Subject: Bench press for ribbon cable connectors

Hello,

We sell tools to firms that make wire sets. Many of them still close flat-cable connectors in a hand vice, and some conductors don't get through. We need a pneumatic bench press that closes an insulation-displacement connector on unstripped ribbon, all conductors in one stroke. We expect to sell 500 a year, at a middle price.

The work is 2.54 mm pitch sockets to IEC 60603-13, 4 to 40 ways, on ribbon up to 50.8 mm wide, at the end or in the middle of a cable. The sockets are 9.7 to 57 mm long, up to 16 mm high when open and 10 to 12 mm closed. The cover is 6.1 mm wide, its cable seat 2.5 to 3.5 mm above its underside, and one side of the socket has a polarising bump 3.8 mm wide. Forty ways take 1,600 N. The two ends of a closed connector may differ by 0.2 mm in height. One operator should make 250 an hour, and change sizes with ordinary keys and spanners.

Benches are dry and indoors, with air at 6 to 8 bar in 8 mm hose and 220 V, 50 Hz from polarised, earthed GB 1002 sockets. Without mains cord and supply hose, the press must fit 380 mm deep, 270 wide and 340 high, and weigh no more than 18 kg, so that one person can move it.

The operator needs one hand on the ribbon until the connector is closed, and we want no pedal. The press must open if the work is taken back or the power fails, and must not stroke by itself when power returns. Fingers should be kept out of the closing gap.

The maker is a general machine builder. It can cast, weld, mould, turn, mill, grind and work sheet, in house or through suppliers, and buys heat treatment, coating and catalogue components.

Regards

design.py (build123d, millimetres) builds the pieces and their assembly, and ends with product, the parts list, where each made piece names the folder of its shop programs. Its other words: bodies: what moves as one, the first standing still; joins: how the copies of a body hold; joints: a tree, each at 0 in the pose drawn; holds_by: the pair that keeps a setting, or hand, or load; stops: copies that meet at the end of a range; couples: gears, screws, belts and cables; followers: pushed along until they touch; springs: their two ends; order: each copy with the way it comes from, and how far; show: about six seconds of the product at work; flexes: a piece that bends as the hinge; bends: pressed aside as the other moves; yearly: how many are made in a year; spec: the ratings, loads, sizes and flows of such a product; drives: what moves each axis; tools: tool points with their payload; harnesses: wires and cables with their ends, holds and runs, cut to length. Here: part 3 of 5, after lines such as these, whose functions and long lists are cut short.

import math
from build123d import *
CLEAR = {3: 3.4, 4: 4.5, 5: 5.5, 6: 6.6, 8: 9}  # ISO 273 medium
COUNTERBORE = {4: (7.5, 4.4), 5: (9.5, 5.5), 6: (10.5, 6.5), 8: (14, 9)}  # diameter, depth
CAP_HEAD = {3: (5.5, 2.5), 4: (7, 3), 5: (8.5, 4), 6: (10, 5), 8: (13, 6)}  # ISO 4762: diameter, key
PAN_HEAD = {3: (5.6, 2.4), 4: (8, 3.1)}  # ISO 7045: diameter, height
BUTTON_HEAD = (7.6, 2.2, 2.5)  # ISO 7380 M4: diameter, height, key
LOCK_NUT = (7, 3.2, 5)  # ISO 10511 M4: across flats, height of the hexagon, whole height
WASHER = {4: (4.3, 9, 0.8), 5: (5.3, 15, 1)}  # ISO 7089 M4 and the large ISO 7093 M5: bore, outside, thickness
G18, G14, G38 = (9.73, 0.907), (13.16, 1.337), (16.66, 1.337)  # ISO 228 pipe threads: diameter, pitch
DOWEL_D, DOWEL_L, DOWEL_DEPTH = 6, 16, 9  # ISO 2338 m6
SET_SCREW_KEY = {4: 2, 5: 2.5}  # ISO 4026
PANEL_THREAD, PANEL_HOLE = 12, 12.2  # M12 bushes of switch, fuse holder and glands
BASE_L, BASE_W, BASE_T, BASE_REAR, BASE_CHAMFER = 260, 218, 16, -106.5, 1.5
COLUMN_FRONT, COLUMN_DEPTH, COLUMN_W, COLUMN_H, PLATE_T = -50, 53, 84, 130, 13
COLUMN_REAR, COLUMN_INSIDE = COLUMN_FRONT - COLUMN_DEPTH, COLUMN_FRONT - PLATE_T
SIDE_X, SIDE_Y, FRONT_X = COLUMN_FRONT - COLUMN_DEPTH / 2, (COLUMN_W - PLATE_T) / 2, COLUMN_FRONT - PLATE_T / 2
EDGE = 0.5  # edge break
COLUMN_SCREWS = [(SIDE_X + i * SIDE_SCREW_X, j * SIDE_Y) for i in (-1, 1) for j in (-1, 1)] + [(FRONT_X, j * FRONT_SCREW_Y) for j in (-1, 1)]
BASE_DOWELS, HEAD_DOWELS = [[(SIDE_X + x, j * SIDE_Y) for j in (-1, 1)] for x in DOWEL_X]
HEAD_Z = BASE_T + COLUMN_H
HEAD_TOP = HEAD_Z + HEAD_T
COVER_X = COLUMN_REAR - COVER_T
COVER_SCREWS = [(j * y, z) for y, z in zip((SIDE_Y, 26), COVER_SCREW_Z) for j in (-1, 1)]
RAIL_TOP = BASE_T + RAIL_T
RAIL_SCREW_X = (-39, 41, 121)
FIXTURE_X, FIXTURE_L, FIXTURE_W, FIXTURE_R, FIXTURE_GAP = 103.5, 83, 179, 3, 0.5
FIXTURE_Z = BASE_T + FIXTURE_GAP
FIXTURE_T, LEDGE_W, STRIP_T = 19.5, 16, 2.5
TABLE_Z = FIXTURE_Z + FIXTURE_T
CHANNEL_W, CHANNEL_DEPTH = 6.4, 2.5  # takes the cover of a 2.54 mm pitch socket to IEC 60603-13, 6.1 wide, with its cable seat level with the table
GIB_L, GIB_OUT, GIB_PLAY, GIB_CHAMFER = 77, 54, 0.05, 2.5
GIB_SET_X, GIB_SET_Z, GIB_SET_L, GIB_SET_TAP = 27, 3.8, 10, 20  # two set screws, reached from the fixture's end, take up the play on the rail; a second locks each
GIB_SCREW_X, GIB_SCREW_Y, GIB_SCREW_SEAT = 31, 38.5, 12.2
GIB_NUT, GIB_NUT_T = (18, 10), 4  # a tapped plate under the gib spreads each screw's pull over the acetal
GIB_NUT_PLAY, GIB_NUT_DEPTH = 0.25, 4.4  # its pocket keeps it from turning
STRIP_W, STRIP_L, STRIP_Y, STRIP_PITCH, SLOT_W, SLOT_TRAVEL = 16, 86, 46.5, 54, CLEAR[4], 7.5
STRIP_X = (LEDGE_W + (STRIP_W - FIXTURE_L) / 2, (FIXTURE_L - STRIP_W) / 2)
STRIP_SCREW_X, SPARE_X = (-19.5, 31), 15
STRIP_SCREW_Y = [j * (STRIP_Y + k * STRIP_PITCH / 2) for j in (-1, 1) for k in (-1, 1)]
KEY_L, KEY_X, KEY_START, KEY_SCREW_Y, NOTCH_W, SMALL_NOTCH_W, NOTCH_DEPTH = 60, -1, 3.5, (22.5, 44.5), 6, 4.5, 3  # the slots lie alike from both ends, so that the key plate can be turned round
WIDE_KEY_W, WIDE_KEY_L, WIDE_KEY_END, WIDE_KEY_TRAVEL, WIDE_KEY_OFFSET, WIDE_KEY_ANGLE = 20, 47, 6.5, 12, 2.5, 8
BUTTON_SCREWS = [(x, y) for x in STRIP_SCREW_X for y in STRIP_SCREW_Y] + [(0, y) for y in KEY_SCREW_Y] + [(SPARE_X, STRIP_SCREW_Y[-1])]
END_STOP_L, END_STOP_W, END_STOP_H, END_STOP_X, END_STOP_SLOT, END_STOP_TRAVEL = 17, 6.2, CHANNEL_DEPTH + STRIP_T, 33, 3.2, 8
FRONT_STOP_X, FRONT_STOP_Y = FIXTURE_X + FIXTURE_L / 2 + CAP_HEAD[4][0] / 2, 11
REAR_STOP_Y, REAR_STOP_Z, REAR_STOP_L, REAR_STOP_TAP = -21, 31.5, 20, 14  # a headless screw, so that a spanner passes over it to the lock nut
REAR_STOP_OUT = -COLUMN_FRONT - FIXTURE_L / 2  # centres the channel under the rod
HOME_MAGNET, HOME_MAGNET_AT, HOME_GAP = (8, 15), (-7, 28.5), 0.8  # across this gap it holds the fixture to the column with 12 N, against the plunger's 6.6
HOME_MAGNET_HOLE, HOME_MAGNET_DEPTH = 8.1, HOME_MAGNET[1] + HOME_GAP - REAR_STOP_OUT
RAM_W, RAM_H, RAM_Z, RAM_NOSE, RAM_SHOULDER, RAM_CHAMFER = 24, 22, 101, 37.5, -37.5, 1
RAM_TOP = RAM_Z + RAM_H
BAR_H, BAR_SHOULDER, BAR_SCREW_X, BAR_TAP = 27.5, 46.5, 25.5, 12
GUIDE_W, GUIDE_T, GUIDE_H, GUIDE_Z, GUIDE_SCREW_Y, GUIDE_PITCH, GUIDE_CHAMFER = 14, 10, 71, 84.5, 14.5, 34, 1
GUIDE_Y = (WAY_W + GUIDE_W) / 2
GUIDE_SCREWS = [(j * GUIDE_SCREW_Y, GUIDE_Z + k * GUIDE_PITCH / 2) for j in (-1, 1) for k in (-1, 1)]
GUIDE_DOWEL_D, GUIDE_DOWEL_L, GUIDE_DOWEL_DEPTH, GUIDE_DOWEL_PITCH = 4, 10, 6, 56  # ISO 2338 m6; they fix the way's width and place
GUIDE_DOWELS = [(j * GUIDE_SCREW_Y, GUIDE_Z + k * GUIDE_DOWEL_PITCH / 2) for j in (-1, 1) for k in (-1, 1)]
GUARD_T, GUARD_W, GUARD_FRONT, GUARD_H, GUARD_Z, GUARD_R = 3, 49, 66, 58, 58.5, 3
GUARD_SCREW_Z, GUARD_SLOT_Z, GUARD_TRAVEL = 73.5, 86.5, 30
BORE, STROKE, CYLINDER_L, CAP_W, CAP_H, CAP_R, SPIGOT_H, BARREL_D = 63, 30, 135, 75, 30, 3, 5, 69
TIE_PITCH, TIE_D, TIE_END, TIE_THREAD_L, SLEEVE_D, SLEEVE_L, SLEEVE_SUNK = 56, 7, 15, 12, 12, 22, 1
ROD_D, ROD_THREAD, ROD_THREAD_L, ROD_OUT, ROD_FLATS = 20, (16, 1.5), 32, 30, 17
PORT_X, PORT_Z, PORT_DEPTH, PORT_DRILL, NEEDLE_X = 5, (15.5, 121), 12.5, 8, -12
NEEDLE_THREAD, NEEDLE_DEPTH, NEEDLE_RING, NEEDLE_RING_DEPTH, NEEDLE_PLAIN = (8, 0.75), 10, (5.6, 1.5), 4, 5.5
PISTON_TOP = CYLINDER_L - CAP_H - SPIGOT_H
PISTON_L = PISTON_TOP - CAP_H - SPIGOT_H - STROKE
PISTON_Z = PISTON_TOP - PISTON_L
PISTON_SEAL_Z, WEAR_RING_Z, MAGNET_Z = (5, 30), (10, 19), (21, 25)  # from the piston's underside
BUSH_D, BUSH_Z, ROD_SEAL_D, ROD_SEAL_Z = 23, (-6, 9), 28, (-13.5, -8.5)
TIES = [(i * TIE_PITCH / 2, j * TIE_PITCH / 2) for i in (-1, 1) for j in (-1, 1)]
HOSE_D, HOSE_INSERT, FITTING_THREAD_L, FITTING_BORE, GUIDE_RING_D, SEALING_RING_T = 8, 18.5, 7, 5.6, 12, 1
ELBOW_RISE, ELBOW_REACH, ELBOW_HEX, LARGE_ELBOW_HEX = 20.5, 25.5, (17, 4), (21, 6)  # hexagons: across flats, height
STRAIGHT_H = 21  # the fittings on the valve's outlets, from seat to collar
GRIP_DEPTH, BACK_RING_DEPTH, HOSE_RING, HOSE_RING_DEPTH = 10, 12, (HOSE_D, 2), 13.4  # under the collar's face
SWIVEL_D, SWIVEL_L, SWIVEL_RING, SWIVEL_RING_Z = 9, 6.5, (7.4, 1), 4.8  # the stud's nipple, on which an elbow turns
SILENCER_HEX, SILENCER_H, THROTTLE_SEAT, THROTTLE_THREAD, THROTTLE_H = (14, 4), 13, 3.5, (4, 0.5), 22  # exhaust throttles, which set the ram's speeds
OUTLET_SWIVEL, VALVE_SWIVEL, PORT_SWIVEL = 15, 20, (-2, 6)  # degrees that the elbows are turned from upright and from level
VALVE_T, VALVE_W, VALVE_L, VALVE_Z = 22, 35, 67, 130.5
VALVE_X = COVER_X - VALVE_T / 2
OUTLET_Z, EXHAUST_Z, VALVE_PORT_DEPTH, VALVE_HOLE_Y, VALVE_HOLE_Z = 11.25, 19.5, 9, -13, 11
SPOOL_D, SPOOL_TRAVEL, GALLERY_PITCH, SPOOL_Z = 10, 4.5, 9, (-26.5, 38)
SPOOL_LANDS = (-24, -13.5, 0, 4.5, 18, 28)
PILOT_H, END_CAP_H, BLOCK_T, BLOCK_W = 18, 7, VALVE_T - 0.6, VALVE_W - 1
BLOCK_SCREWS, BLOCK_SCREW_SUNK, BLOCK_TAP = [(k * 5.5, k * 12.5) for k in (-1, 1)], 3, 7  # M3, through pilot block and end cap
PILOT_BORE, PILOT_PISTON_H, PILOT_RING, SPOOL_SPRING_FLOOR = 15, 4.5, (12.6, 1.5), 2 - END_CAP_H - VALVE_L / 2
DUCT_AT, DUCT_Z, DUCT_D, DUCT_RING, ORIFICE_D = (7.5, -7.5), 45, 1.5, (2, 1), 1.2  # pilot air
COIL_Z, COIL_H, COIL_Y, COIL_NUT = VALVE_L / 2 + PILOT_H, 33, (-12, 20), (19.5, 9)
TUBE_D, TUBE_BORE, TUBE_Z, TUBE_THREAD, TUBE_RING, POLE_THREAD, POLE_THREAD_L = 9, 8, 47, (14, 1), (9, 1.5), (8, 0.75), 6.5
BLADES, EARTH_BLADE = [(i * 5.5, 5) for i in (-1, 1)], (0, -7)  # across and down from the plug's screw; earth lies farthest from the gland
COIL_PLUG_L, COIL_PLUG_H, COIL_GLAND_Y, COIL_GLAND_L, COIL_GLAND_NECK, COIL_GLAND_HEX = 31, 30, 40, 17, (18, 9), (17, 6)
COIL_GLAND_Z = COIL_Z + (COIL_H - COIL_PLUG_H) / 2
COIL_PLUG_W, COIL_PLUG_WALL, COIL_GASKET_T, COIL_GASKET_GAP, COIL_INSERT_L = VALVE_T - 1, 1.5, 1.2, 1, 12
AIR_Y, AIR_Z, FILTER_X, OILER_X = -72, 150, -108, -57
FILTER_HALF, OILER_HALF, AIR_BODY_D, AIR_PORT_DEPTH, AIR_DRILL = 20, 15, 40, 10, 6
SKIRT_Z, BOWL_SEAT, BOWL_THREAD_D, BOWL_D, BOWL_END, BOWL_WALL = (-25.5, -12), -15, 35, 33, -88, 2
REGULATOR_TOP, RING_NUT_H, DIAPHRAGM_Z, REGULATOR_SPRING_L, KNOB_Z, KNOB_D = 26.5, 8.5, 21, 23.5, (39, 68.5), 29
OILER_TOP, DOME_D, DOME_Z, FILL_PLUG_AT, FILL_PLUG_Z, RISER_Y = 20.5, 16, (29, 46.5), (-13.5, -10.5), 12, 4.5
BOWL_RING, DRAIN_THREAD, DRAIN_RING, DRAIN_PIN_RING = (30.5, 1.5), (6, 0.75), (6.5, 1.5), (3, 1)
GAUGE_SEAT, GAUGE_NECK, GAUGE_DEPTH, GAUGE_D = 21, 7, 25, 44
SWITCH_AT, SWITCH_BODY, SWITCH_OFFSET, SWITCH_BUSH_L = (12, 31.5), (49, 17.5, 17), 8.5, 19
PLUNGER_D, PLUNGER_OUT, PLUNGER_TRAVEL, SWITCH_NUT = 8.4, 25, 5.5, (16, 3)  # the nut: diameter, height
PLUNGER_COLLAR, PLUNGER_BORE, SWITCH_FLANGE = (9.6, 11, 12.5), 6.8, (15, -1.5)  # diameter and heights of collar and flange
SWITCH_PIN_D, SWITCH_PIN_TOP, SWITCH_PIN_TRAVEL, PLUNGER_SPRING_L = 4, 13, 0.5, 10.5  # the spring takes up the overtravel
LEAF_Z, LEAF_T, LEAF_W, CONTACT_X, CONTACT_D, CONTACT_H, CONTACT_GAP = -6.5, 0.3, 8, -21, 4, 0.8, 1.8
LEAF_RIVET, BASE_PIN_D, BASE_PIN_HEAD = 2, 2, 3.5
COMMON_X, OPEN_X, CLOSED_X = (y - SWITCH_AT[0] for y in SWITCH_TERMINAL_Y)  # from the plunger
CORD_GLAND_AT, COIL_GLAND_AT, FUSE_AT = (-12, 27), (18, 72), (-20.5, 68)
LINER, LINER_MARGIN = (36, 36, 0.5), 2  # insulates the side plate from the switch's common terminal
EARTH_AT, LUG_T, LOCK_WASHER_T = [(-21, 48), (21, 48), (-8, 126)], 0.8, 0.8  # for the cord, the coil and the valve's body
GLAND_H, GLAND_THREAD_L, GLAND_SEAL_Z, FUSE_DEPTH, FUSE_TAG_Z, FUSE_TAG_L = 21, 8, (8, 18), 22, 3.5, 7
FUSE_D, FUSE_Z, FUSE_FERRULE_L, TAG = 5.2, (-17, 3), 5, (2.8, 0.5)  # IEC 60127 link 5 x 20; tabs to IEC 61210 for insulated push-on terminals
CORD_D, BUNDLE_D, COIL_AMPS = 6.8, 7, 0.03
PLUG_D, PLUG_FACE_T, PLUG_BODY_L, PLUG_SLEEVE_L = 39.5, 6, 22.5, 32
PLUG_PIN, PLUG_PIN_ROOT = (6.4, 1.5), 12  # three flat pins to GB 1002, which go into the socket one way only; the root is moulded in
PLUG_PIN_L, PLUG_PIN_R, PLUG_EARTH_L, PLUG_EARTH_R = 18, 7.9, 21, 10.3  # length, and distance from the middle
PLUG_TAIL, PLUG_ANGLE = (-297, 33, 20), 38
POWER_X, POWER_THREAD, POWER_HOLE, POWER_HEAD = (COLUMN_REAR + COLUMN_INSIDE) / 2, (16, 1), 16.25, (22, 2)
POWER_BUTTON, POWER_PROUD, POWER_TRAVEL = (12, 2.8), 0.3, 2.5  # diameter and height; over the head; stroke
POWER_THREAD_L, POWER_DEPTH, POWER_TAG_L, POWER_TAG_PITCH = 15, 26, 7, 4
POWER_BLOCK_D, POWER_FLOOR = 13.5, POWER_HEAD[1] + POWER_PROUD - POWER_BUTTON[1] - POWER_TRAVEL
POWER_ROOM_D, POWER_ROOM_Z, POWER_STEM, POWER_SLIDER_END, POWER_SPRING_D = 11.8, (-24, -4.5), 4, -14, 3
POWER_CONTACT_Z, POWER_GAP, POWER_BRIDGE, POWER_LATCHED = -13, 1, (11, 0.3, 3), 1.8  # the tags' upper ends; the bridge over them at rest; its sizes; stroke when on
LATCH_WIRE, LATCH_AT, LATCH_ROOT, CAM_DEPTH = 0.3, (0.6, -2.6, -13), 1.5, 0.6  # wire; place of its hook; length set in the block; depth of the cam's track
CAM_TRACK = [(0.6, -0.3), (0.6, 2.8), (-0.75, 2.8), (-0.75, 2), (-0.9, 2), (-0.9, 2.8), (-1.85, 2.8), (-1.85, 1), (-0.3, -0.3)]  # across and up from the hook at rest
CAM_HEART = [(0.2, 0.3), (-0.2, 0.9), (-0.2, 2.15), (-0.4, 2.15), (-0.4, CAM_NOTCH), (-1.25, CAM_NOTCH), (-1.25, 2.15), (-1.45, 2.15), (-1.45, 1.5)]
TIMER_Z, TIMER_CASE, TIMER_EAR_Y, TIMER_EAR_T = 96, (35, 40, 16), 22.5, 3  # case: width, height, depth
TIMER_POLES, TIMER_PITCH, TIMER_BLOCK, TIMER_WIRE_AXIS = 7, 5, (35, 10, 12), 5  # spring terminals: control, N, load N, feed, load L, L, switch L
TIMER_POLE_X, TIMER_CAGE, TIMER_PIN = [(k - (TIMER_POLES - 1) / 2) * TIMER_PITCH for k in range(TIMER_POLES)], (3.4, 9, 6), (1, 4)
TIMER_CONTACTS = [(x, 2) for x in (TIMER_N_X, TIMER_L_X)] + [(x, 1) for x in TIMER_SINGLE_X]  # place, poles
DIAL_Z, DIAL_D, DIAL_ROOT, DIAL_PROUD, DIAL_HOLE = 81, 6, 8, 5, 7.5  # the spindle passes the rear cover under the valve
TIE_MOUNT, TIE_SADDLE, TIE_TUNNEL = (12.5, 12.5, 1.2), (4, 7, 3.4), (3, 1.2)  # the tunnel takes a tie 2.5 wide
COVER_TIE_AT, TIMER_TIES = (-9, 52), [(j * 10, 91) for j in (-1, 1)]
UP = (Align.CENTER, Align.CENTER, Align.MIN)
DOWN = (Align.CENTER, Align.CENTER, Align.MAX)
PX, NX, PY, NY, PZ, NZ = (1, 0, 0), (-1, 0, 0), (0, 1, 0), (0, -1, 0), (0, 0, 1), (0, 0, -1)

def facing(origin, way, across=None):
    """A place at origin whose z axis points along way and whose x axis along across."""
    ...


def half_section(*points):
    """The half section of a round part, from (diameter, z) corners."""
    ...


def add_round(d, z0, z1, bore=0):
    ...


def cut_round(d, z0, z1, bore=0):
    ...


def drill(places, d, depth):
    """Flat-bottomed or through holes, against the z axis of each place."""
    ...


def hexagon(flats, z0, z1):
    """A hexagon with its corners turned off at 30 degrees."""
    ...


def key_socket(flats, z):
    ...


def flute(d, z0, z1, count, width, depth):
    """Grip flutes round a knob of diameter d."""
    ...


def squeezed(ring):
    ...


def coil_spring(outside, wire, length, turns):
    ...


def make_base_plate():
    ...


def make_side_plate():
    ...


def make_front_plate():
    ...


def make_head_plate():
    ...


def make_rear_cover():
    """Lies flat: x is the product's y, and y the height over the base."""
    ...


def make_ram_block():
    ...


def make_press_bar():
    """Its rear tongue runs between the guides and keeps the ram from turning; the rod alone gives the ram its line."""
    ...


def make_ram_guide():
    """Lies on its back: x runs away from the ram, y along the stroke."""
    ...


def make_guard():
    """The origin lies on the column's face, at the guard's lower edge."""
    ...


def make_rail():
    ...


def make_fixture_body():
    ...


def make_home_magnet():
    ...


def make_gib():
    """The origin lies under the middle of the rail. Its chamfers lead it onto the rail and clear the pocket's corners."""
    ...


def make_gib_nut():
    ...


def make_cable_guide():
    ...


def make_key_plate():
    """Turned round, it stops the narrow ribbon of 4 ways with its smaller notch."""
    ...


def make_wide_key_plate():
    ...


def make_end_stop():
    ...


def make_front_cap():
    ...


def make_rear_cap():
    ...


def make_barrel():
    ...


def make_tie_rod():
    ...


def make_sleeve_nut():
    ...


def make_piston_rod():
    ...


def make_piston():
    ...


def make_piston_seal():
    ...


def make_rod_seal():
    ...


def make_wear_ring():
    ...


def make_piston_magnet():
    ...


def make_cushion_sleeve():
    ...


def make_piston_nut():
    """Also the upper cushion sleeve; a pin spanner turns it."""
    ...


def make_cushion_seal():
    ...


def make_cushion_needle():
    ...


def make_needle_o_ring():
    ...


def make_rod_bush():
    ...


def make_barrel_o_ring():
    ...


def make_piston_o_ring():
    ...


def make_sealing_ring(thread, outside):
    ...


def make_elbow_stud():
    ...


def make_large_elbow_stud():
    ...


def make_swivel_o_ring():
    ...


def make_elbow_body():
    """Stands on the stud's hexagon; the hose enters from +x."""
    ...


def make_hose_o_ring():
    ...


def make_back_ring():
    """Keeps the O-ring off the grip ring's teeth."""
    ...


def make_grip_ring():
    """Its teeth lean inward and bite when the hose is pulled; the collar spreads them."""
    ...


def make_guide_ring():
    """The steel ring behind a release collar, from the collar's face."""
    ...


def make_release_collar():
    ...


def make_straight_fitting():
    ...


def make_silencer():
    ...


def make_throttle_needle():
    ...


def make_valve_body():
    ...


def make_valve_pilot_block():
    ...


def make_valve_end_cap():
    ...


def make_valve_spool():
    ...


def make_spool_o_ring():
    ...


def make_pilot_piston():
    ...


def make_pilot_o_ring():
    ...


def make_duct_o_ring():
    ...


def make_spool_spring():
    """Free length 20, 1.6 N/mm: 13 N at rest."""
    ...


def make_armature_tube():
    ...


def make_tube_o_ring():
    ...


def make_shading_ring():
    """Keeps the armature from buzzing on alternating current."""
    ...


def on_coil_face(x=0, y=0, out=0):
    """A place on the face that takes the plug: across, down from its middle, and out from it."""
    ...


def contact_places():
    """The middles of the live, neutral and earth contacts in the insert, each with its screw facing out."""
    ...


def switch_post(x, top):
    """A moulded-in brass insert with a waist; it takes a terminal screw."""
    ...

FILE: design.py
def fixed_contact(x, face, way):
    """An arm from its post, with a silver tip that looks along way at the height face."""
    with BuildPart() as contact:
        with Locations(facing((CONTACT_X, 0, face), way)):
            Cylinder(CONTACT_D / 2, CONTACT_H, align=DOWN)
            with Locations(((x - CONTACT_X) / 2, 0, -CONTACT_H)):
                Box(abs(x - CONTACT_X) + CONTACT_D + 0.5, CONTACT_D + 1, 1, align=DOWN)
        add(switch_post(x, face - way[2] * (CONTACT_H + 0.5) + 0.5))
    return contact.part


def make_switch_common_post():
    """Its spigot is riveted over the leaf."""
    with BuildPart() as post:
        add(switch_post(COMMON_X, LEAF_Z))
        with Locations((COMMON_X, 0, LEAF_Z + LEAF_T)):
            Box(LEAF_RIVET, LEAF_RIVET, LEAF_T, align=DOWN)
            Cone(LEAF_RIVET, LEAF_RIVET / 2, 0.7, align=UP)
    return post.part


def make_switch_open_contact():
    return fixed_contact(OPEN_X, LEAF_Z - CONTACT_H - CONTACT_GAP, PZ)


def make_switch_closed_contact():
    return fixed_contact(CLOSED_X, LEAF_Z + LEAF_T + CONTACT_H, NZ)


def make_switch_leaf():
    """The pin snaps it from the upper contact to the lower one; its over-centre strips are drawn flat."""
    with BuildPart() as leaf:
        with BuildSketch(Plane.XY.offset(LEAF_Z)):
            with Locations(((COMMON_X + CONTACT_X) / 2, 0)):
                RectangleRounded(COMMON_X - CONTACT_X + CONTACT_D + 1, LEAF_W, 1)
            with Locations((CONTACT_X / 2, 0)), GridLocations(0, LEAF_W / 2, 1, 2):
                SlotOverall(-CONTACT_X - 2 * CONTACT_D, 0.8, mode=Mode.SUBTRACT)
            with Locations((COMMON_X, 0)):
                Rectangle(LEAF_RIVET, LEAF_RIVET, mode=Mode.SUBTRACT)
        extrude(amount=LEAF_T)
        with Locations((CONTACT_X, 0, LEAF_Z + LEAF_T / 2)):
            Cylinder(CONTACT_D / 2, LEAF_T + 2 * CONTACT_H)
    return leaf.part


def make_switch_pin():
    """Captive in the plunger; its shoulder lands in the bush once the leaf is over."""
    with BuildPart() as pin:
        add_round(SWITCH_PIN_D, LEAF_Z + LEAF_T, SWITCH_PIN_TOP)
        chamfer(pin.edges().group_by(Axis.Z)[0], 1.7)
        add_round(SWITCH_PIN_D + 1, SWITCH_PIN_TRAVEL, SWITCH_PIN_TOP)
        add_round(PLUNGER_BORE - 0.1, SWITCH_PIN_TOP - 1, SWITCH_PIN_TOP)
    return pin.part


def make_switch_terminal():
    with BuildPart() as terminal:
        Box(9, 9, 1, align=UP)
        with Locations((0, 0, 1 + LUG_T)):
            add(make_pan_screw(4, 6))
    return terminal.part


def make_switch_liner():
    with BuildPart() as liner:
        Box(*LINER, align=UP)
    return liner.part


def make_switch_bush():
    d, low, high = PLUNGER_COLLAR
    with BuildPart() as bush:
        add_round(PANEL_THREAD, 0, SWITCH_BUSH_L, PLUNGER_D + 0.1)
        add_round(*SWITCH_FLANGE, 0, SWITCH_PIN_D + 0.2)
        cut_round(d + 0.1, low - PLUNGER_TRAVEL, high)  # the mouth is swaged over the plunger's collar
    return bush.part


def make_switch_plunger():
    with BuildPart() as plunger:
        add_round(PLUNGER_D, PLUNGER_COLLAR[1], PLUNGER_OUT)
        fillet(plunger.edges().filter_by(GeomType.CIRCLE).group_by(Axis.Z)[-1], 1.5)
        add_round(*PLUNGER_COLLAR)
        cut_round(PLUNGER_BORE, SWITCH_PIN_TOP - 1, SWITCH_PIN_TOP + PLUNGER_SPRING_L)
        cut_round(SWITCH_PIN_D + 1.1, 0, SWITCH_PIN_TOP)  # the lip is rolled in under the pin's head
    return plunger.part


def make_plunger_spring():
    """Free length 13.5, 1.1 N/mm: 3.3 N at rest."""
    return coil_spring(6.5, 0.6, PLUNGER_SPRING_L, 5)


def make_switch_nut():
    d, height = SWITCH_NUT
    with BuildPart() as nut:
        add_round(d, 0, height)
        chamfer(nut.edges().filter_by(GeomType.CIRCLE), EDGE)
        flute(d, 0, height, 24, 0.8, 0.3)
        cut_round(PANEL_THREAD, 0, height)
    return nut.part


def make_fuse_nut():
    return make_hexagon_nut(PANEL_THREAD, 14, 3)


def make_fuse_holder():
    """Stands on the cover's outer face."""
    with BuildPart() as holder:
        revolve(half_section((0, -FUSE_DEPTH), (10, -FUSE_DEPTH), (10, -9), (PANEL_THREAD, -9), (PANEL_THREAD, 0), (15, 0), (15, 3), (9, 3), (9, -3), (0, -3)), Axis.Z)
        cut_round(FUSE_D + 0.2, *FUSE_Z)
        for tag in (make_fuse_tag(), make_fuse_side_tag()):
            add(tag, mode=Mode.SUBTRACT)
    return holder.part


def flat_tab(y, tip, top):
    with BuildPart() as tag:
        with Locations((0, y, tip)):
            Box(*TAG, top - tip, align=UP)
        drill([facing((0, y + 1, tip + 1.5), PY)], 1.2, 2)
    return tag.part


def make_fuse_tag():
    """Takes the supply to the link's inner end, out of a finger's reach."""
    with BuildPart() as tag:
        add(flat_tab(FUSE_TAG_Z, -FUSE_DEPTH - FUSE_TAG_L, FUSE_Z[0]))
        with Locations((0, FUSE_TAG_Z, FUSE_Z[0])):
            Box(TAG[0], FUSE_TAG_Z + 0.5, TAG[1], align=(Align.CENTER, Align.MAX, Align.MAX))
    return tag.part


def make_fuse_side_tag():
    """Ends in a ring, on which the cap's sleeve is screwed down."""
    seat = FUSE_Z[1] - FUSE_FERRULE_L
    with BuildPart() as tag:
        add(flat_tab(-FUSE_TAG_Z, -FUSE_DEPTH - FUSE_TAG_L, seat))
        add_round(8.5, seat - 1, seat, FUSE_D + 0.2)
    return tag.part


def make_fuse_sleeve():
    with BuildPart() as sleeve:
        add_round(FUSE_D + 1.2, FUSE_Z[1] - FUSE_FERRULE_L, FUSE_Z[1] + 0.5)
        cut_round(FUSE_D, *FUSE_Z)
    return sleeve.part


def make_fuse_cap():
    with BuildPart() as cap:
        add_round(13, 3, 10)
        add_round(9, -1.5, 3)
        cut_round(FUSE_D + 1.2, -1.5, FUSE_Z[1] + 0.5)
        flute(13, 4, 10, 12, 1, 0.5)
    return cap.part


def make_fuse_link():
    low, high = FUSE_Z
    with BuildPart() as link:
        add_round(FUSE_D - 0.4, low + 0.2, high - 0.2, FUSE_D - 1.6)
    return link.part


def make_fuse_ferrule():
    with BuildPart() as ferrule:
        add_round(FUSE_D, 0, FUSE_FERRULE_L)
        cut_round(FUSE_D - 0.4, 0.2, FUSE_FERRULE_L)
    return ferrule.part


def make_fuse_wire():
    with BuildPart() as wire:
        add_round(0.3, FUSE_Z[0] + 0.2, FUSE_Z[1] - 0.2)
    return wire.part


def make_gland_body():
    """Stands on the cover's outer face; the cap nut that squeezes the seal is drawn in one with it."""
    with BuildPart() as gland:
        add_round(14.4, 6, GLAND_H)
        fillet(gland.edges().filter_by(GeomType.CIRCLE).group_by(Axis.Z)[-1], 2.5)
        add(hexagon(15, 0, 4))
        add(hexagon(15, 6, 13))
        add_round(PANEL_THREAD, -GLAND_THREAD_L, 6)
        cut_round(8, -GLAND_THREAD_L, GLAND_H)
        cut_round(10, *GLAND_SEAL_Z)
    return gland.part


def make_gland_seal():
    with BuildPart() as seal:
        add_round(10, *GLAND_SEAL_Z, CORD_D)
    return seal.part


def make_gland_nut():
    return make_hexagon_nut(PANEL_THREAD, 17, 4)


def make_power_switch():
    """The origin lies under its head."""
    head, height = POWER_HEAD
    with BuildPart() as switch:
        add_round(head, 0, height)
        chamfer(switch.edges().group_by(Axis.Z)[-1], 0.8)
        add_round(POWER_THREAD[0], -POWER_THREAD_L, 0)
        cut_round(POWER_BUTTON[0] + 0.2, POWER_FLOOR, height)
        cut_round(POWER_BLOCK_D, -POWER_THREAD_L, POWER_FLOOR)
    return switch.part

def make_power_contact_block():
    """Its two welded halves are drawn as one."""
    with BuildPart() as block:
        add_round(POWER_BLOCK_D, -POWER_DEPTH, POWER_FLOOR)
        cut_round(POWER_ROOM_D, *POWER_ROOM_Z)
        add_round(POWER_SPRING_D + 1.6, POWER_ROOM_Z[0], POWER_SLIDER_END - POWER_TRAVEL - 0.2, POWER_SPRING_D + 0.2)  # keeps the spring off the tags
        Box(POWER_STEM + 0.1, POWER_STEM + 0.1, -POWER_ROOM_Z[1], align=DOWN, mode=Mode.SUBTRACT)
        with Locations((0, 0, -POWER_DEPTH)), GridLocations(2 * POWER_TAG_PITCH, 0, 2, 1):
            Box(*TAG, POWER_TAG_L, align=UP, mode=Mode.SUBTRACT)
        drill([(*LATCH_AT[:2], POWER_ROOM_Z[0])], LATCH_WIRE, LATCH_ROOT)
    return block.part


def make_power_bridge():
    """Wipes down over both tags."""
    with BuildPart() as bridge, Locations((0, TAG[1] / 2, POWER_CONTACT_Z + POWER_GAP)):
        Box(*POWER_BRIDGE, align=(Align.CENTER, Align.MIN, Align.MIN))
    return bridge.part


def make_power_slider():
    """One push leads the latch's hook round the heart cam into its notch; the next lets it out on the other side."""
    roof = POWER_ROOM_Z[1]
    with BuildPart() as slider:
        with Locations((0, 0, POWER_SLIDER_END)):
            Box(POWER_STEM, POWER_STEM, POWER_FLOOR + POWER_TRAVEL + POWER_BUTTON[1] / 2 - POWER_SLIDER_END, align=UP)
        add_round(POWER_ROOM_D - 0.2, roof - 2, roof)
        add(make_power_bridge(), mode=Mode.SUBTRACT)
        with BuildSketch(Plane.XZ.offset(POWER_STEM / 2)), Locations((LATCH_AT[0], LATCH_AT[2])):
            Polygon(*CAM_TRACK, align=None)
            Polygon(*CAM_HEART, align=None, mode=Mode.SUBTRACT)
        extrude(amount=-CAM_DEPTH, mode=Mode.SUBTRACT)
    return slider.part


def make_power_latch():
    """A spring wire, straight at rest; the cam bends it aside."""
    x, y, z = LATCH_AT
    foot = (x, y, POWER_ROOM_Z[0] - LATCH_ROOT)
    with BuildPart() as latch:
        with BuildLine():
            FilletPolyline(foot, LATCH_AT, (x, CAM_DEPTH - POWER_STEM / 2 - 0.1, z), radius=1.5 * LATCH_WIRE)
        with BuildSketch(Plane(foot)):
            Circle(LATCH_WIRE / 2)
        sweep()
    return latch.part


def make_power_spring():
    """Free length 12.5, 0.9 N/mm: 2.2 N at rest."""
    return coil_spring(POWER_SPRING_D, 0.35, POWER_SLIDER_END - POWER_ROOM_Z[0], 8)


def make_power_tag():
    return flat_tab(0, -POWER_TAG_L, POWER_DEPTH + POWER_CONTACT_Z)


def make_power_button():
    d, height = POWER_BUTTON
    with BuildPart() as button:
        add_round(d, -height, 0)
        fillet(button.edges().group_by(Axis.Z)[-1], 0.25)
        with Locations((0, 0, -height)):
            Box(POWER_STEM, POWER_STEM, height / 2, align=UP, mode=Mode.SUBTRACT)
    return button.part


def make_timer_case():
    """Potted; lies on the front plate's back, with its terminals toward +y."""
    with BuildPart() as case:
        with BuildSketch():
            RectangleRounded(*TIMER_CASE[:2], 2)
        extrude(amount=TIMER_CASE[2])
        chamfer(case.edges().group_by(Axis.Z)[-1], 0.8)
        with BuildSketch():
            SlotCenterToCenter(2 * TIMER_EAR_Y, 9)
        extrude(amount=TIMER_EAR_T)
        drill([(i * TIMER_EAR_Y, 0, TIMER_EAR_T) for i in (-1, 1)], CLEAR[4], TIMER_EAR_T)
        drill([(0, TIMER_Z - DIAL_Z, TIMER_CASE[2])], DIAL_D, DIAL_ROOT)
        drill([facing((x, TIMER_CASE[1] / 2, TIMER_WIRE_AXIS), PY) for x, _ in TIMER_CONTACTS], *TIMER_PIN)
    return case.part


def make_timer_dial():
    """An insulating spindle, from its outer end; a screwdriver sets the pressing time with the cover shut."""
    length = COLUMN_INSIDE - TIMER_CASE[2] - COVER_X + DIAL_ROOT + DIAL_PROUD
    with BuildPart() as dial:
        add_round(DIAL_D, -length, 0)
        chamfer(dial.edges().group_by(Axis.Z)[-1], EDGE)
        with Locations((0, -1, 0)):
            Box(1, DIAL_D, 1.5, align=DOWN, mode=Mode.SUBTRACT)  # the slot's open end is the pointer
    return dial.part


def make_timer_terminals():
    """The wires enter from +y; a slot over each takes the blade that opens its spring."""
    width, length, height = TIMER_BLOCK
    with BuildPart() as block:
        Box(width, length, height, align=(Align.CENTER, Align.MIN, Align.MIN))
        chamfer(block.edges().filter_by(Axis.X).group_by(Axis.Z)[-1].sort_by(Axis.Y)[-1], 2)
        drill([facing((x, length, TIMER_WIRE_AXIS), PY) for x in TIMER_POLE_X], 3, length - 1)
        with Locations(*[(x, length / 2, height) for x in TIMER_POLE_X]):
            Box(3, 2, 4, align=DOWN, mode=Mode.SUBTRACT)
        for x, poles in TIMER_CONTACTS:
            with Locations((x, TIMER_CAGE[1] / 2, TIMER_WIRE_AXIS)):
                Box(TIMER_CAGE[0] + (poles - 1) * TIMER_PITCH, *TIMER_CAGE[1:], mode=Mode.SUBTRACT)
    return block.part


def timer_cage(poles):
    """The metal of one or two poles, with the pin that goes into the potting; its spring is left out."""
    width, length, height = TIMER_CAGE
    with BuildPart() as cage:
        Box(width + (poles - 1) * TIMER_PITCH, height, length, align=UP)
        with Locations((0, 0, length)), GridLocations(TIMER_PITCH, 0, poles, 1):
            Cylinder(0.8, length - 1, align=DOWN, mode=Mode.SUBTRACT)
        Cylinder(TIMER_PIN[0] / 2, TIMER_PIN[1], align=DOWN)
    return cage.part


def make_timer_contact():
    return timer_cage(1)


def make_timer_neutral_contact():
    """Carries the coil's return through to the cord."""
    return timer_cage(2)


def make_timer_live_contact():
    """Carries the supply on to the limit switch."""
    return timer_cage(2)


def make_tie_mount():
    """The wires run along y, and the tie passes under the saddle."""
    with BuildPart() as mount:
        Box(*TIE_MOUNT, align=UP)
        fillet(mount.edges().filter_by(Axis.Z), 1)
        Box(*TIE_SADDLE, align=UP)
        with Locations((0, 0, TIE_MOUNT[2])):
            Box(TIE_SADDLE[0], *TIE_TUNNEL, align=UP, mode=Mode.SUBTRACT)
    return mount.part


def plug_pin_places():
    """Live and neutral lie across their radii, a third of a turn from earth, which lies along its own."""
    return [Rot(0, 0, turn) * Location((PLUG_PIN_R, 0), 90) for turn in (-120, 120)] + [Pos(PLUG_EARTH_R, 0, 0)]


def make_mains_plug():
    """The face that meets the socket lies on z = 0, and the cord leaves along +z."""
    tail = PLUG_BODY_L + PLUG_SLEEVE_L
    with BuildPart() as plug:
        add_round(PLUG_D, 0, PLUG_FACE_T)
        fillet(plug.edges().group_by(Axis.Z)[-1], 1.5)
        with BuildSketch(Plane.XY.offset(PLUG_FACE_T)):
            RectangleRounded(33, 26, 10)
        with BuildSketch(Plane.XY.offset(PLUG_BODY_L)):
            RectangleRounded(29, 18, 7)
        loft()
        revolve(half_section((0, PLUG_BODY_L), (18, PLUG_BODY_L), (14, tail), (0, tail)), Axis.Z)
        with Locations(*[(i * 8.5, 0, tail - 6 - 3.5 * k) for i in (-1, 1) for k in range(5)]):
            Box(9, 20, 1.6, mode=Mode.SUBTRACT)  # slots of the bend relief
        with Locations(*plug_pin_places()):
            add(make_plug_pin(), mode=Mode.SUBTRACT)
    return plug.part


def flat_pin(length):
    width, thickness = PLUG_PIN
    with BuildPart() as pin:
        with BuildSketch(Plane.XZ) as outline:
            with Locations((0, (PLUG_PIN_ROOT - length) / 2)):
                Rectangle(width, PLUG_PIN_ROOT + length)
            chamfer(outline.vertices().group_by(Axis.Y)[0], 1.5)
            with Locations((0, PLUG_PIN_ROOT / 3)):
                Circle(1.25, mode=Mode.SUBTRACT)  # keys it in the moulding
        extrude(amount=thickness / 2, both=True)
    return pin.part


def make_plug_pin():
    return flat_pin(PLUG_PIN_L)


def make_plug_earth_pin():
    return flat_pin(PLUG_EARTH_L)


# Standard fasteners


def shank(d, length):
    lead = min(0.12 * d, 0.6)
    revolve(half_section((0, 0), (d, 0), (d, lead - length), (d - 2 * lead, -length), (0, -length)), Axis.Z)


def make_cap_screw(d, length):
    head, key = CAP_HEAD[d]
    with BuildPart() as screw:
        revolve(half_section((0, 0), (head, 0), (head, 0.9 * d), (0.9 * head, d), (0, d)), Axis.Z)
        shank(d, length)
        extrude(key_socket(key, d), -0.55 * d, mode=Mode.SUBTRACT)
    return screw.part


def make_button_screw(length):
    head, height, key = BUTTON_HEAD
    with BuildPart() as screw:
        with BuildSketch(Plane.XZ):
            with BuildLine():
                rim = Polyline((0.65 * key, height), (0, height), (0, 0), (head / 2, 0), (head / 2, 0.35))
                RadiusArc(rim @ 0, rim @ 1, head / 2)
            make_face()
        revolve(axis=Axis.Z)
        shank(4, length)
        extrude(key_socket(key, height), -1.5, mode=Mode.SUBTRACT)
    return screw.part


def make_pan_screw(d, length):
    head, height = PAN_HEAD[d]
    with BuildPart() as screw:
        add_round(head, 0, height)
        fillet(screw.edges().filter_by(GeomType.CIRCLE).group_by(Axis.Z)[-1], 0.55 * height)
        shank(d, length)
        with Locations((0, 0, height)), PolarLocations(0, 2, angular_range=180):
            Box(d, d / 5, height / 2, align=DOWN, mode=Mode.SUBTRACT)
    return screw.part


def make_bracket_bolt():
    with BuildPart() as bolt:
        add(hexagon(7, 0, 2.8))
        shank(4, 10)
    return bolt.part


def make_hexagon_nut(d, flats, height):
    with BuildPart() as nut:
        add(hexagon(flats, 0, height))
        cut_round(d, 0, height)
    return nut.part


def make_lock_nut():
    flats, shoulder, height = LOCK_NUT
    with BuildPart() as nut:
        add(hexagon(flats, 0, shoulder))
        add_round(flats - 0.4, shoulder, height)
        chamfer(nut.edges().group_by(Axis.Z)[-1], EDGE)
        cut_round(4, 0, height)
    return nut.part


def make_washer(d):
    bore, outside, thickness = WASHER[d]
    with BuildPart() as ring:
        add_round(outside, 0, thickness, bore)
    return ring.part


def make_lock_washer():
    with BuildPart() as ring:
        add_round(8, 0, LOCK_WASHER_T, 4.3)
        flute(8, 0, LOCK_WASHER_T, 8, 1, 1)
    return ring.part


def make_set_screw(d, length):
    with BuildPart() as screw:
        shank(d, length)
        extrude(key_socket(SET_SCREW_KEY[d], 0), -2.5, mode=Mode.SUBTRACT)
    return screw.part


def make_dowel(d, length):
    with BuildPart() as dowel:
        Cylinder(d / 2, length, align=UP)
        chamfer(dowel.edges().filter_by(GeomType.CIRCLE), d / 10)
    return dowel.part


# Places of the units
ON_RING = Pos(0, 0, SEALING_RING_T)
ON_BOWL = Pos(0, 0, BOWL_SEAT + squeezed(BOWL_RING) / 2)
AT_CYLINDER = Location((0, 0, HEAD_TOP))
AT_PISTON = Location((0, 0, HEAD_TOP + PISTON_Z))
AT_VALVE = Location((VALVE_X, 0, VALVE_Z))
AT_COIL_GLAND = AT_VALVE * facing((0, COIL_GLAND_Y, COIL_GLAND_Z), NZ)
AT_BLADES = [AT_VALVE * on_coil_face(*at) for at in (*BLADES, EARTH_BLADE)]
AT_COIL_PLUG = AT_VALVE * on_coil_face(out=COIL_GASKET_GAP)
AT_CONTACTS = [AT_COIL_PLUG * at for at in contact_places()]
AT_FILTER = Location((FILTER_X, AIR_Y, AIR_Z))
AT_OILER = Location((OILER_X, AIR_Y, AIR_Z))
AT_FILL_PLUG = AT_OILER * Pos(*FILL_PLUG_AT, FILL_PLUG_Z) * ON_RING
AT_GAUGE = facing((FILTER_X, AIR_Y - GAUGE_SEAT, AIR_Z), NY) * ON_RING
AT_SWITCH = facing((COLUMN_INSIDE, *SWITCH_AT), PX)
AT_POWER = facing((POWER_X, 0, HEAD_TOP), PZ, PY)
AT_TIMER = facing((COLUMN_INSIDE, 0, TIMER_Z), NX)
AT_TERMINALS = AT_TIMER * Pos(0, TIMER_CASE[1] / 2, 0)
AT_FUSE = facing((COVER_X, *FUSE_AT), NX, NY)
AT_TIE_MOUNTS = [facing((COLUMN_REAR, *COVER_TIE_AT), PX)] + [facing((COLUMN_INSIDE - TIMER_CASE[2], *at), NX) for at in TIMER_TIES]
AT_GLANDS = [facing((COVER_X, *at), NX) for at in (CORD_GLAND_AT, COIL_GLAND_AT)]
AT_PLUG = Location(PLUG_TAIL, (0, 0, PLUG_ANGLE)) * facing((PLUG_BODY_L + PLUG_SLEEVE_L, 0, 0), NX, PZ)
AT_PLUG_TAIL = AT_PLUG * Pos(0, 0, PLUG_BODY_L + PLUG_SLEEVE_L)
AT_SMALL_PORTS = [
    AT_FILTER * facing((-FILTER_HALF, 0, 0), NX, NZ) * ON_RING,
    AT_OILER * facing((OILER_HALF, 0, 0), PX, PZ) * Rot(0, 0, OUTLET_SWIVEL) * ON_RING,
    AT_VALVE * facing((0, -VALVE_W / 2, 0), NY, NX) * Rot(0, 0, VALVE_SWIVEL) * ON_RING]
AT_LARGE_PORTS = [AT_CYLINDER * facing((PORT_X, CAP_W / 2, z), PY, NX) * Rot(0, 0, swivel) * ON_RING for z, swivel in zip(PORT_Z, PORT_SWIVEL)]
AT_OUTLETS = [AT_VALVE * facing((0, VALVE_W / 2, k * OUTLET_Z), PY) * ON_RING for k in (-1, 1)]
AT_EXHAUSTS = [AT_VALVE * facing((0, -VALVE_W / 2, k * EXHAUST_Z), NY) * ON_RING for k in (-1, 1)]
AT_ELBOWS = [at * Pos(0, 0, ELBOW_HEX[1]) for at in AT_SMALL_PORTS] + [at * Pos(0, 0, LARGE_ELBOW_HEX[1]) for at in AT_LARGE_PORTS]
AT_MOUTHS = [at * facing((ELBOW_REACH, 0, ELBOW_RISE), PX) for at in AT_ELBOWS] + [at * Pos(0, 0, STRAIGHT_H) for at in AT_OUTLETS]
SHOP_AIR, OILER_OUT, VALVE_P, ROD_SIDE, PISTON_SIDE, VALVE_B, VALVE_A = AT_MOUTHS
SPRING_FLOOR = VALVE_Z + SPOOL_SPRING_FLOOR
SPRING_FOOT = AIR_Z + DIAPHRAGM_Z + 2
FIXTURE_REAR = FIXTURE_X - FIXTURE_L / 2

if __name__ == "__main__":
    column_screw, dowel, sleeve_nut, elbow_body = make_cap_screw(6, 25), make_dowel(DOWEL_D, DOWEL_L), make_sleeve_nut(), make_elbow_body()
    guide_ring, release_collar, button_screw = make_guide_ring(), make_release_collar(), make_button_screw(12)
    grip_ring, back_ring, hose_o_ring, swivel_o_ring = make_grip_ring(), make_back_ring(), make_hose_o_ring(), make_swivel_o_ring()
    assembly = Compound(children=[
        Location((0, 0, 0)) * make_base_plate(),  # Base plate-1
        *[Location((SIDE_X, j * SIDE_Y, BASE_T)) * make_side_plate() for j in (-1, 1)],  # Side plate
        Location((FRONT_X, 0, BASE_T)) * make_front_plate(),  # Front plate-1
        Location((0, 0, HEAD_Z)) * make_head_plate(),  # Head plate-1
        *[Location((x, y, z - DOWEL_L / 2)) * dowel for z, pair in ((BASE_T, BASE_DOWELS), (HEAD_Z, HEAD_DOWELS)) for x, y in pair],  # Dowel
        *[facing((x, y, COUNTERBORE[6][1]), NZ) * column_screw for x, y in COLUMN_SCREWS],  # Base screw
        *[Location((x, y, HEAD_TOP - COUNTERBORE[6][1])) * make_cap_screw(6, 30) for x, y in COLUMN_SCREWS],  # Head screw
        facing((COVER_X, 0, BASE_T), PX) * make_rear_cover(),  # Rear cover-1
        *[facing((COVER_X, y, z), NX) * make_button_screw(10) for y, z in COVER_SCREWS],  # Cover screw
        Location((0, 0, RAM_Z)) * make_ram_block(),  # Ram block-1
        Location((0, 0, RAM_Z - BAR_H)) * make_press_bar(),  # Press bar-1
        *[Location((i * BAR_SCREW_X, 0, RAM_TOP - COUNTERBORE[6][1])) * column_screw for i in (-1, 1)],  # Bar screw
        Location((0, 0, RAM_TOP), (0, 0, 45)) * make_hexagon_nut(ROD_THREAD[0], 24, 8),  # Jam nut-1
        *[facing((COLUMN_FRONT, j * GUIDE_Y, GUIDE_Z), PX, (0, j, 0)) * make_ram_guide() for j in (-1, 1)],  # Ram guide
        *[facing((COLUMN_FRONT + GUIDE_T - COUNTERBORE[5][1], y, z), PX) * make_cap_screw(5, 16) for y, z in GUIDE_SCREWS],  # Guide screw
        *[facing((COLUMN_FRONT - GUIDE_DOWEL_L / 2, y, z), PX) * make_dowel(GUIDE_DOWEL_D, GUIDE_DOWEL_L) for y, z in GUIDE_DOWELS],  # Guide dowel
        Location((COLUMN_FRONT, 0, GUARD_Z)) * make_guard(),  # Guard-1
        *[facing((COLUMN_FRONT + GUARD_T, j * SIDE_Y, GUARD_SCREW_Z), PX) * make_washer(5) for j in (-1, 1)],  # Guard washer
        *[facing((COLUMN_FRONT + GUARD_T + WASHER[5][2], j * SIDE_Y, GUARD_SCREW_Z), PX) * make_cap_screw(5, 12) for j in (-1, 1)],  # Guard screw
        Location((0, 0, BASE_T)) * make_rail(),  # Rail-1
        *[Location((x, 0, RAIL_TOP - COUNTERBORE[4][1])) * make_cap_screw(4, 12) for x in RAIL_SCREW_X],  # Rail screw
        *[Location((FRONT_STOP_X, j * FRONT_STOP_Y, RAIL_TOP)) * make_cap_screw(4, 6) for j in (-1, 1)],  # Front stop screw
        Location((FIXTURE_X, 0, FIXTURE_Z)) * make_fixture_body(),  # Fixture body-1
        *[Location((FIXTURE_X, 0, FIXTURE_Z), (0, 0, turn)) * make_gib() for turn in (180, 0)],  # Gib
        *[Location((FIXTURE_X + i * GIB_SCREW_X, j * GIB_SCREW_Y, FIXTURE_Z + GIB_SCREW_SEAT)) * make_cap_screw(4, 12) for j in (-1, 1) for i in (-1, 1)],  # Gib screw
        *[Location((FIXTURE_X + i * GIB_SCREW_X, j * GIB_SCREW_Y, FIXTURE_Z + GIB_NUT_DEPTH - GIB_NUT_T)) * make_gib_nut() for j in (-1, 1) for i in (-1, 1)],  # Gib nut
        *[facing((FIXTURE_X + i * GIB_SET_X, GIB_OUT + k * GIB_SET_L, FIXTURE_Z + GIB_SET_Z), PY) * make_set_screw(4, GIB_SET_L) for k in (1, 2) for i in (-1, 1)],  # Gib set screw
        *[Location((FIXTURE_X + x, j * STRIP_Y, TABLE_Z)) * make_cable_guide() for x in STRIP_X for j in (-1, 1)],  # Cable guide
        Location((FIXTURE_X + KEY_X, 0, TABLE_Z)) * make_key_plate(),  # Key plate-1
        Location((FIXTURE_X + SPARE_X, STRIP_SCREW_Y[-1], TABLE_Z), (0, 0, 180 - WIDE_KEY_ANGLE)) * Pos(WIDE_KEY_OFFSET, 0, 0) * make_wide_key_plate(),  # Wide key plate-1
        *[Location((FIXTURE_X + x, y, TABLE_Z + STRIP_T)) * button_screw for x, y in BUTTON_SCREWS],  # Strip screw
        *[Location((FIXTURE_X + i * END_STOP_X, 0, TABLE_Z - CHANNEL_DEPTH)) * make_end_stop() for i in (-1, 1)],  # End stop
        *[Location((FIXTURE_X + i * END_STOP_X, 0, TABLE_Z - CHANNEL_DEPTH + END_STOP_H)) * make_cap_screw(3, 12) for i in (-1, 1)],  # End stop screw
        facing((FIXTURE_REAR - REAR_STOP_OUT, REAR_STOP_Y, REAR_STOP_Z), NX) * make_set_screw(5, REAR_STOP_L),  # Rear stop screw-1
        facing((FIXTURE_REAR, REAR_STOP_Y, REAR_STOP_Z), NX) * make_hexagon_nut(5, 8, 2.5),  # Rear stop nut-1
        facing((FIXTURE_REAR + HOME_MAGNET_DEPTH, *HOME_MAGNET_AT), NX) * make_home_magnet(),  # Home magnet-1
        AT_CYLINDER * make_front_cap(),  # Front cap-1
        AT_CYLINDER * make_rear_cap(),  # Rear cap-1
        AT_CYLINDER * make_barrel(),  # Barrel-1
        *[AT_CYLINDER * Pos(x, y, 0) * make_tie_rod() for x, y in TIES],  # Tie rod
        *[AT_CYLINDER * facing((x, y, z), way) * sleeve_nut for z, way in ((SLEEVE_SUNK, NZ), (CYLINDER_L - SLEEVE_SUNK, PZ)) for x, y in TIES],  # Sleeve nut
        *[AT_CYLINDER * Pos(0, 0, z) * make_barrel_o_ring() for z in (CAP_H + SPIGOT_H / 2, PISTON_TOP + SPIGOT_H / 2)],  # Barrel O-ring
        *[AT_CYLINDER * facing((0, 0, z), way) * make_cushion_seal() for z, way in ((CAP_H, PZ), (CYLINDER_L - CAP_H, NZ))],  # Cushion seal
        *[AT_CYLINDER * facing((NEEDLE_X, CAP_W / 2, z), PY) * make_cushion_needle() for z in PORT_Z],  # Cushion needle
        *[AT_CYLINDER * facing((NEEDLE_X, CAP_W / 2 - NEEDLE_RING_DEPTH, z), PY) * make_needle_o_ring() for z in PORT_Z],  # Needle O-ring
        AT_CYLINDER * make_rod_bush(),  # Rod bush-1
        AT_CYLINDER * Pos(0, 0, sum(ROD_SEAL_Z) / 2) * make_rod_seal(),  # Rod seal-1
        AT_CYLINDER * make_piston_rod(),  # Piston rod-1
        AT_PISTON * make_piston(),  # Piston-1
        *[AT_PISTON * facing((0, 0, z), way) * make_piston_seal() for z, way in zip(PISTON_SEAL_Z, (NZ, PZ))],  # Piston seal
        AT_PISTON * make_wear_ring(),  # Wear ring-1
        AT_PISTON * make_piston_magnet(),  # Piston magnet-1
        AT_PISTON * Pos(0, 0, PISTON_L / 2) * make_piston_o_ring(),  # Piston O-ring-1
        AT_PISTON * facing((0, 0, 0), NZ) * make_cushion_sleeve(),  # Cushion sleeve-1
        AT_PISTON * Pos(0, 0, PISTON_L) * make_piston_nut(),  # Piston nut-1
        *[facing((x, y, HEAD_Z + COUNTERBORE[8][1]), NZ) * make_cap_screw(8, 25) for x, y in TIES],  # Cylinder screw
        *[at * make_sealing_ring(G14, ELBOW_HEX[0]) for at in AT_SMALL_PORTS + AT_OUTLETS],  # Sealing ring
        *[at * make_sealing_ring(G38, LARGE_ELBOW_HEX[0]) for at in AT_LARGE_PORTS],  # Large sealing ring
        *[at * make_elbow_stud() for at in AT_SMALL_PORTS],  # Elbow stud
        *[at * elbow_body for at in AT_ELBOWS[:3]],  # Elbow body
        *[at * guide_ring for at in AT_MOUTHS[:3]],  # Elbow ring
        *[at * release_collar for at in AT_MOUTHS[:3]],  # Elbow collar
        *[at * grip_ring for at in AT_MOUTHS[:3]],  # Elbow grip ring
        *[at * back_ring for at in AT_MOUTHS[:3]],  # Elbow back ring
        *[at * Pos(0, 0, -HOSE_RING_DEPTH) * hose_o_ring for at in AT_MOUTHS[:3]],  # Elbow hose O-ring

        *[at * Pos(0, 0, SWIVEL_RING_Z) * swivel_o_ring for at in AT_ELBOWS[:3]],  # Elbow swivel O-ring
        *[at * make_large_elbow_stud() for at in AT_LARGE_PORTS],  # Large elbow stud
        *[at * elbow_body for at in AT_ELBOWS[3:]],  # Large elbow body
        *[at * guide_ring for at in (ROD_SIDE, PISTON_SIDE)],  # Large elbow ring
        *[at * release_collar for at in (ROD_SIDE, PISTON_SIDE)],  # Large elbow collar
        *[at * grip_ring for at in (ROD_SIDE, PISTON_SIDE)],  # Large elbow grip ring
        *[at * back_ring for at in (ROD_SIDE, PISTON_SIDE)],  # Large elbow back ring
        *[at * Pos(0, 0, -HOSE_RING_DEPTH) * hose_o_ring for at in (ROD_SIDE, PISTON_SIDE)],  # Large elbow hose O-ring
        *[at * Pos(0, 0, SWIVEL_RING_Z) * swivel_o_ring for at in AT_ELBOWS[3:]],  # Large elbow swivel O-ring
        *[at * make_straight_fitting() for at in AT_OUTLETS],  # Straight fitting
        *[at * guide_ring for at in (VALVE_B, VALVE_A)],  # Straight ring
        *[at * release_collar for at in (VALVE_B, VALVE_A)],  # Straight collar
        *[at * grip_ring for at in (VALVE_B, VALVE_A)],  # Straight grip ring
        *[at * back_ring for at in (VALVE_B, VALVE_A)],  # Straight back ring
        *[at * Pos(0, 0, -HOSE_RING_DEPTH) * hose_o_ring for at in (VALVE_B, VALVE_A)],  # Straight hose O-ring
        *[at * make_sealing_ring(G18, SILENCER_HEX[0]) for at in AT_EXHAUSTS],  # Exhaust sealing ring
        *[at * make_silencer() for at in AT_EXHAUSTS],  # Silencer
        *[at * make_throttle_needle() for at in AT_EXHAUSTS],  # Throttle needle
        *[at * Pos(0, 0, SILENCER_H) * make_hexagon_nut(THROTTLE_THREAD[0], 7, 2) for at in AT_EXHAUSTS],  # Throttle nut
        AT_VALVE * make_valve_body(),  # Valve body-1
        AT_VALVE * make_valve_pilot_block(),  # Valve pilot block-1
        AT_VALVE * make_valve_end_cap(),  # Valve end cap-1
        AT_VALVE * make_valve_spool(),  # Valve spool-1
        *[AT_VALVE * Pos(0, 0, z) * make_spool_o_ring() for z in SPOOL_LANDS],  # Spool O-ring
        AT_VALVE * Pos(0, 0, SPOOL_Z[1]) * make_pilot_piston(),  # Pilot piston-1
        AT_VALVE * Pos(0, 0, SPOOL_Z[1] + PILOT_PISTON_H / 2) * make_pilot_o_ring(),  # Pilot O-ring-1
        AT_VALVE * Pos(*DUCT_AT, (VALVE_L - squeezed(DUCT_RING)) / 2) * make_duct_o_ring(),  # Duct O-ring-1
        *[AT_VALVE * Pos(x, y, COIL_Z - BLOCK_SCREW_SUNK) * make_pan_screw(3, 20) for x, y in BLOCK_SCREWS],  # Pilot block screw
        *[AT_VALVE * facing((x, y, BLOCK_SCREW_SUNK - END_CAP_H - VALVE_L / 2), NZ) * make_pan_screw(3, 10) for x, y in BLOCK_SCREWS],  # End cap screw
        Location((VALVE_X, 0, SPRING_FLOOR)) * make_spool_spring(),  # Spool spring-1
        AT_VALVE * make_armature_tube(),  # Armature tube-1
        AT_VALVE * Pos(0, 0, TUBE_Z + squeezed(TUBE_RING) / 2) * make_tube_o_ring(),  # Tube O-ring-1
        AT_VALVE * make_shading_ring(),  # Shading ring-1
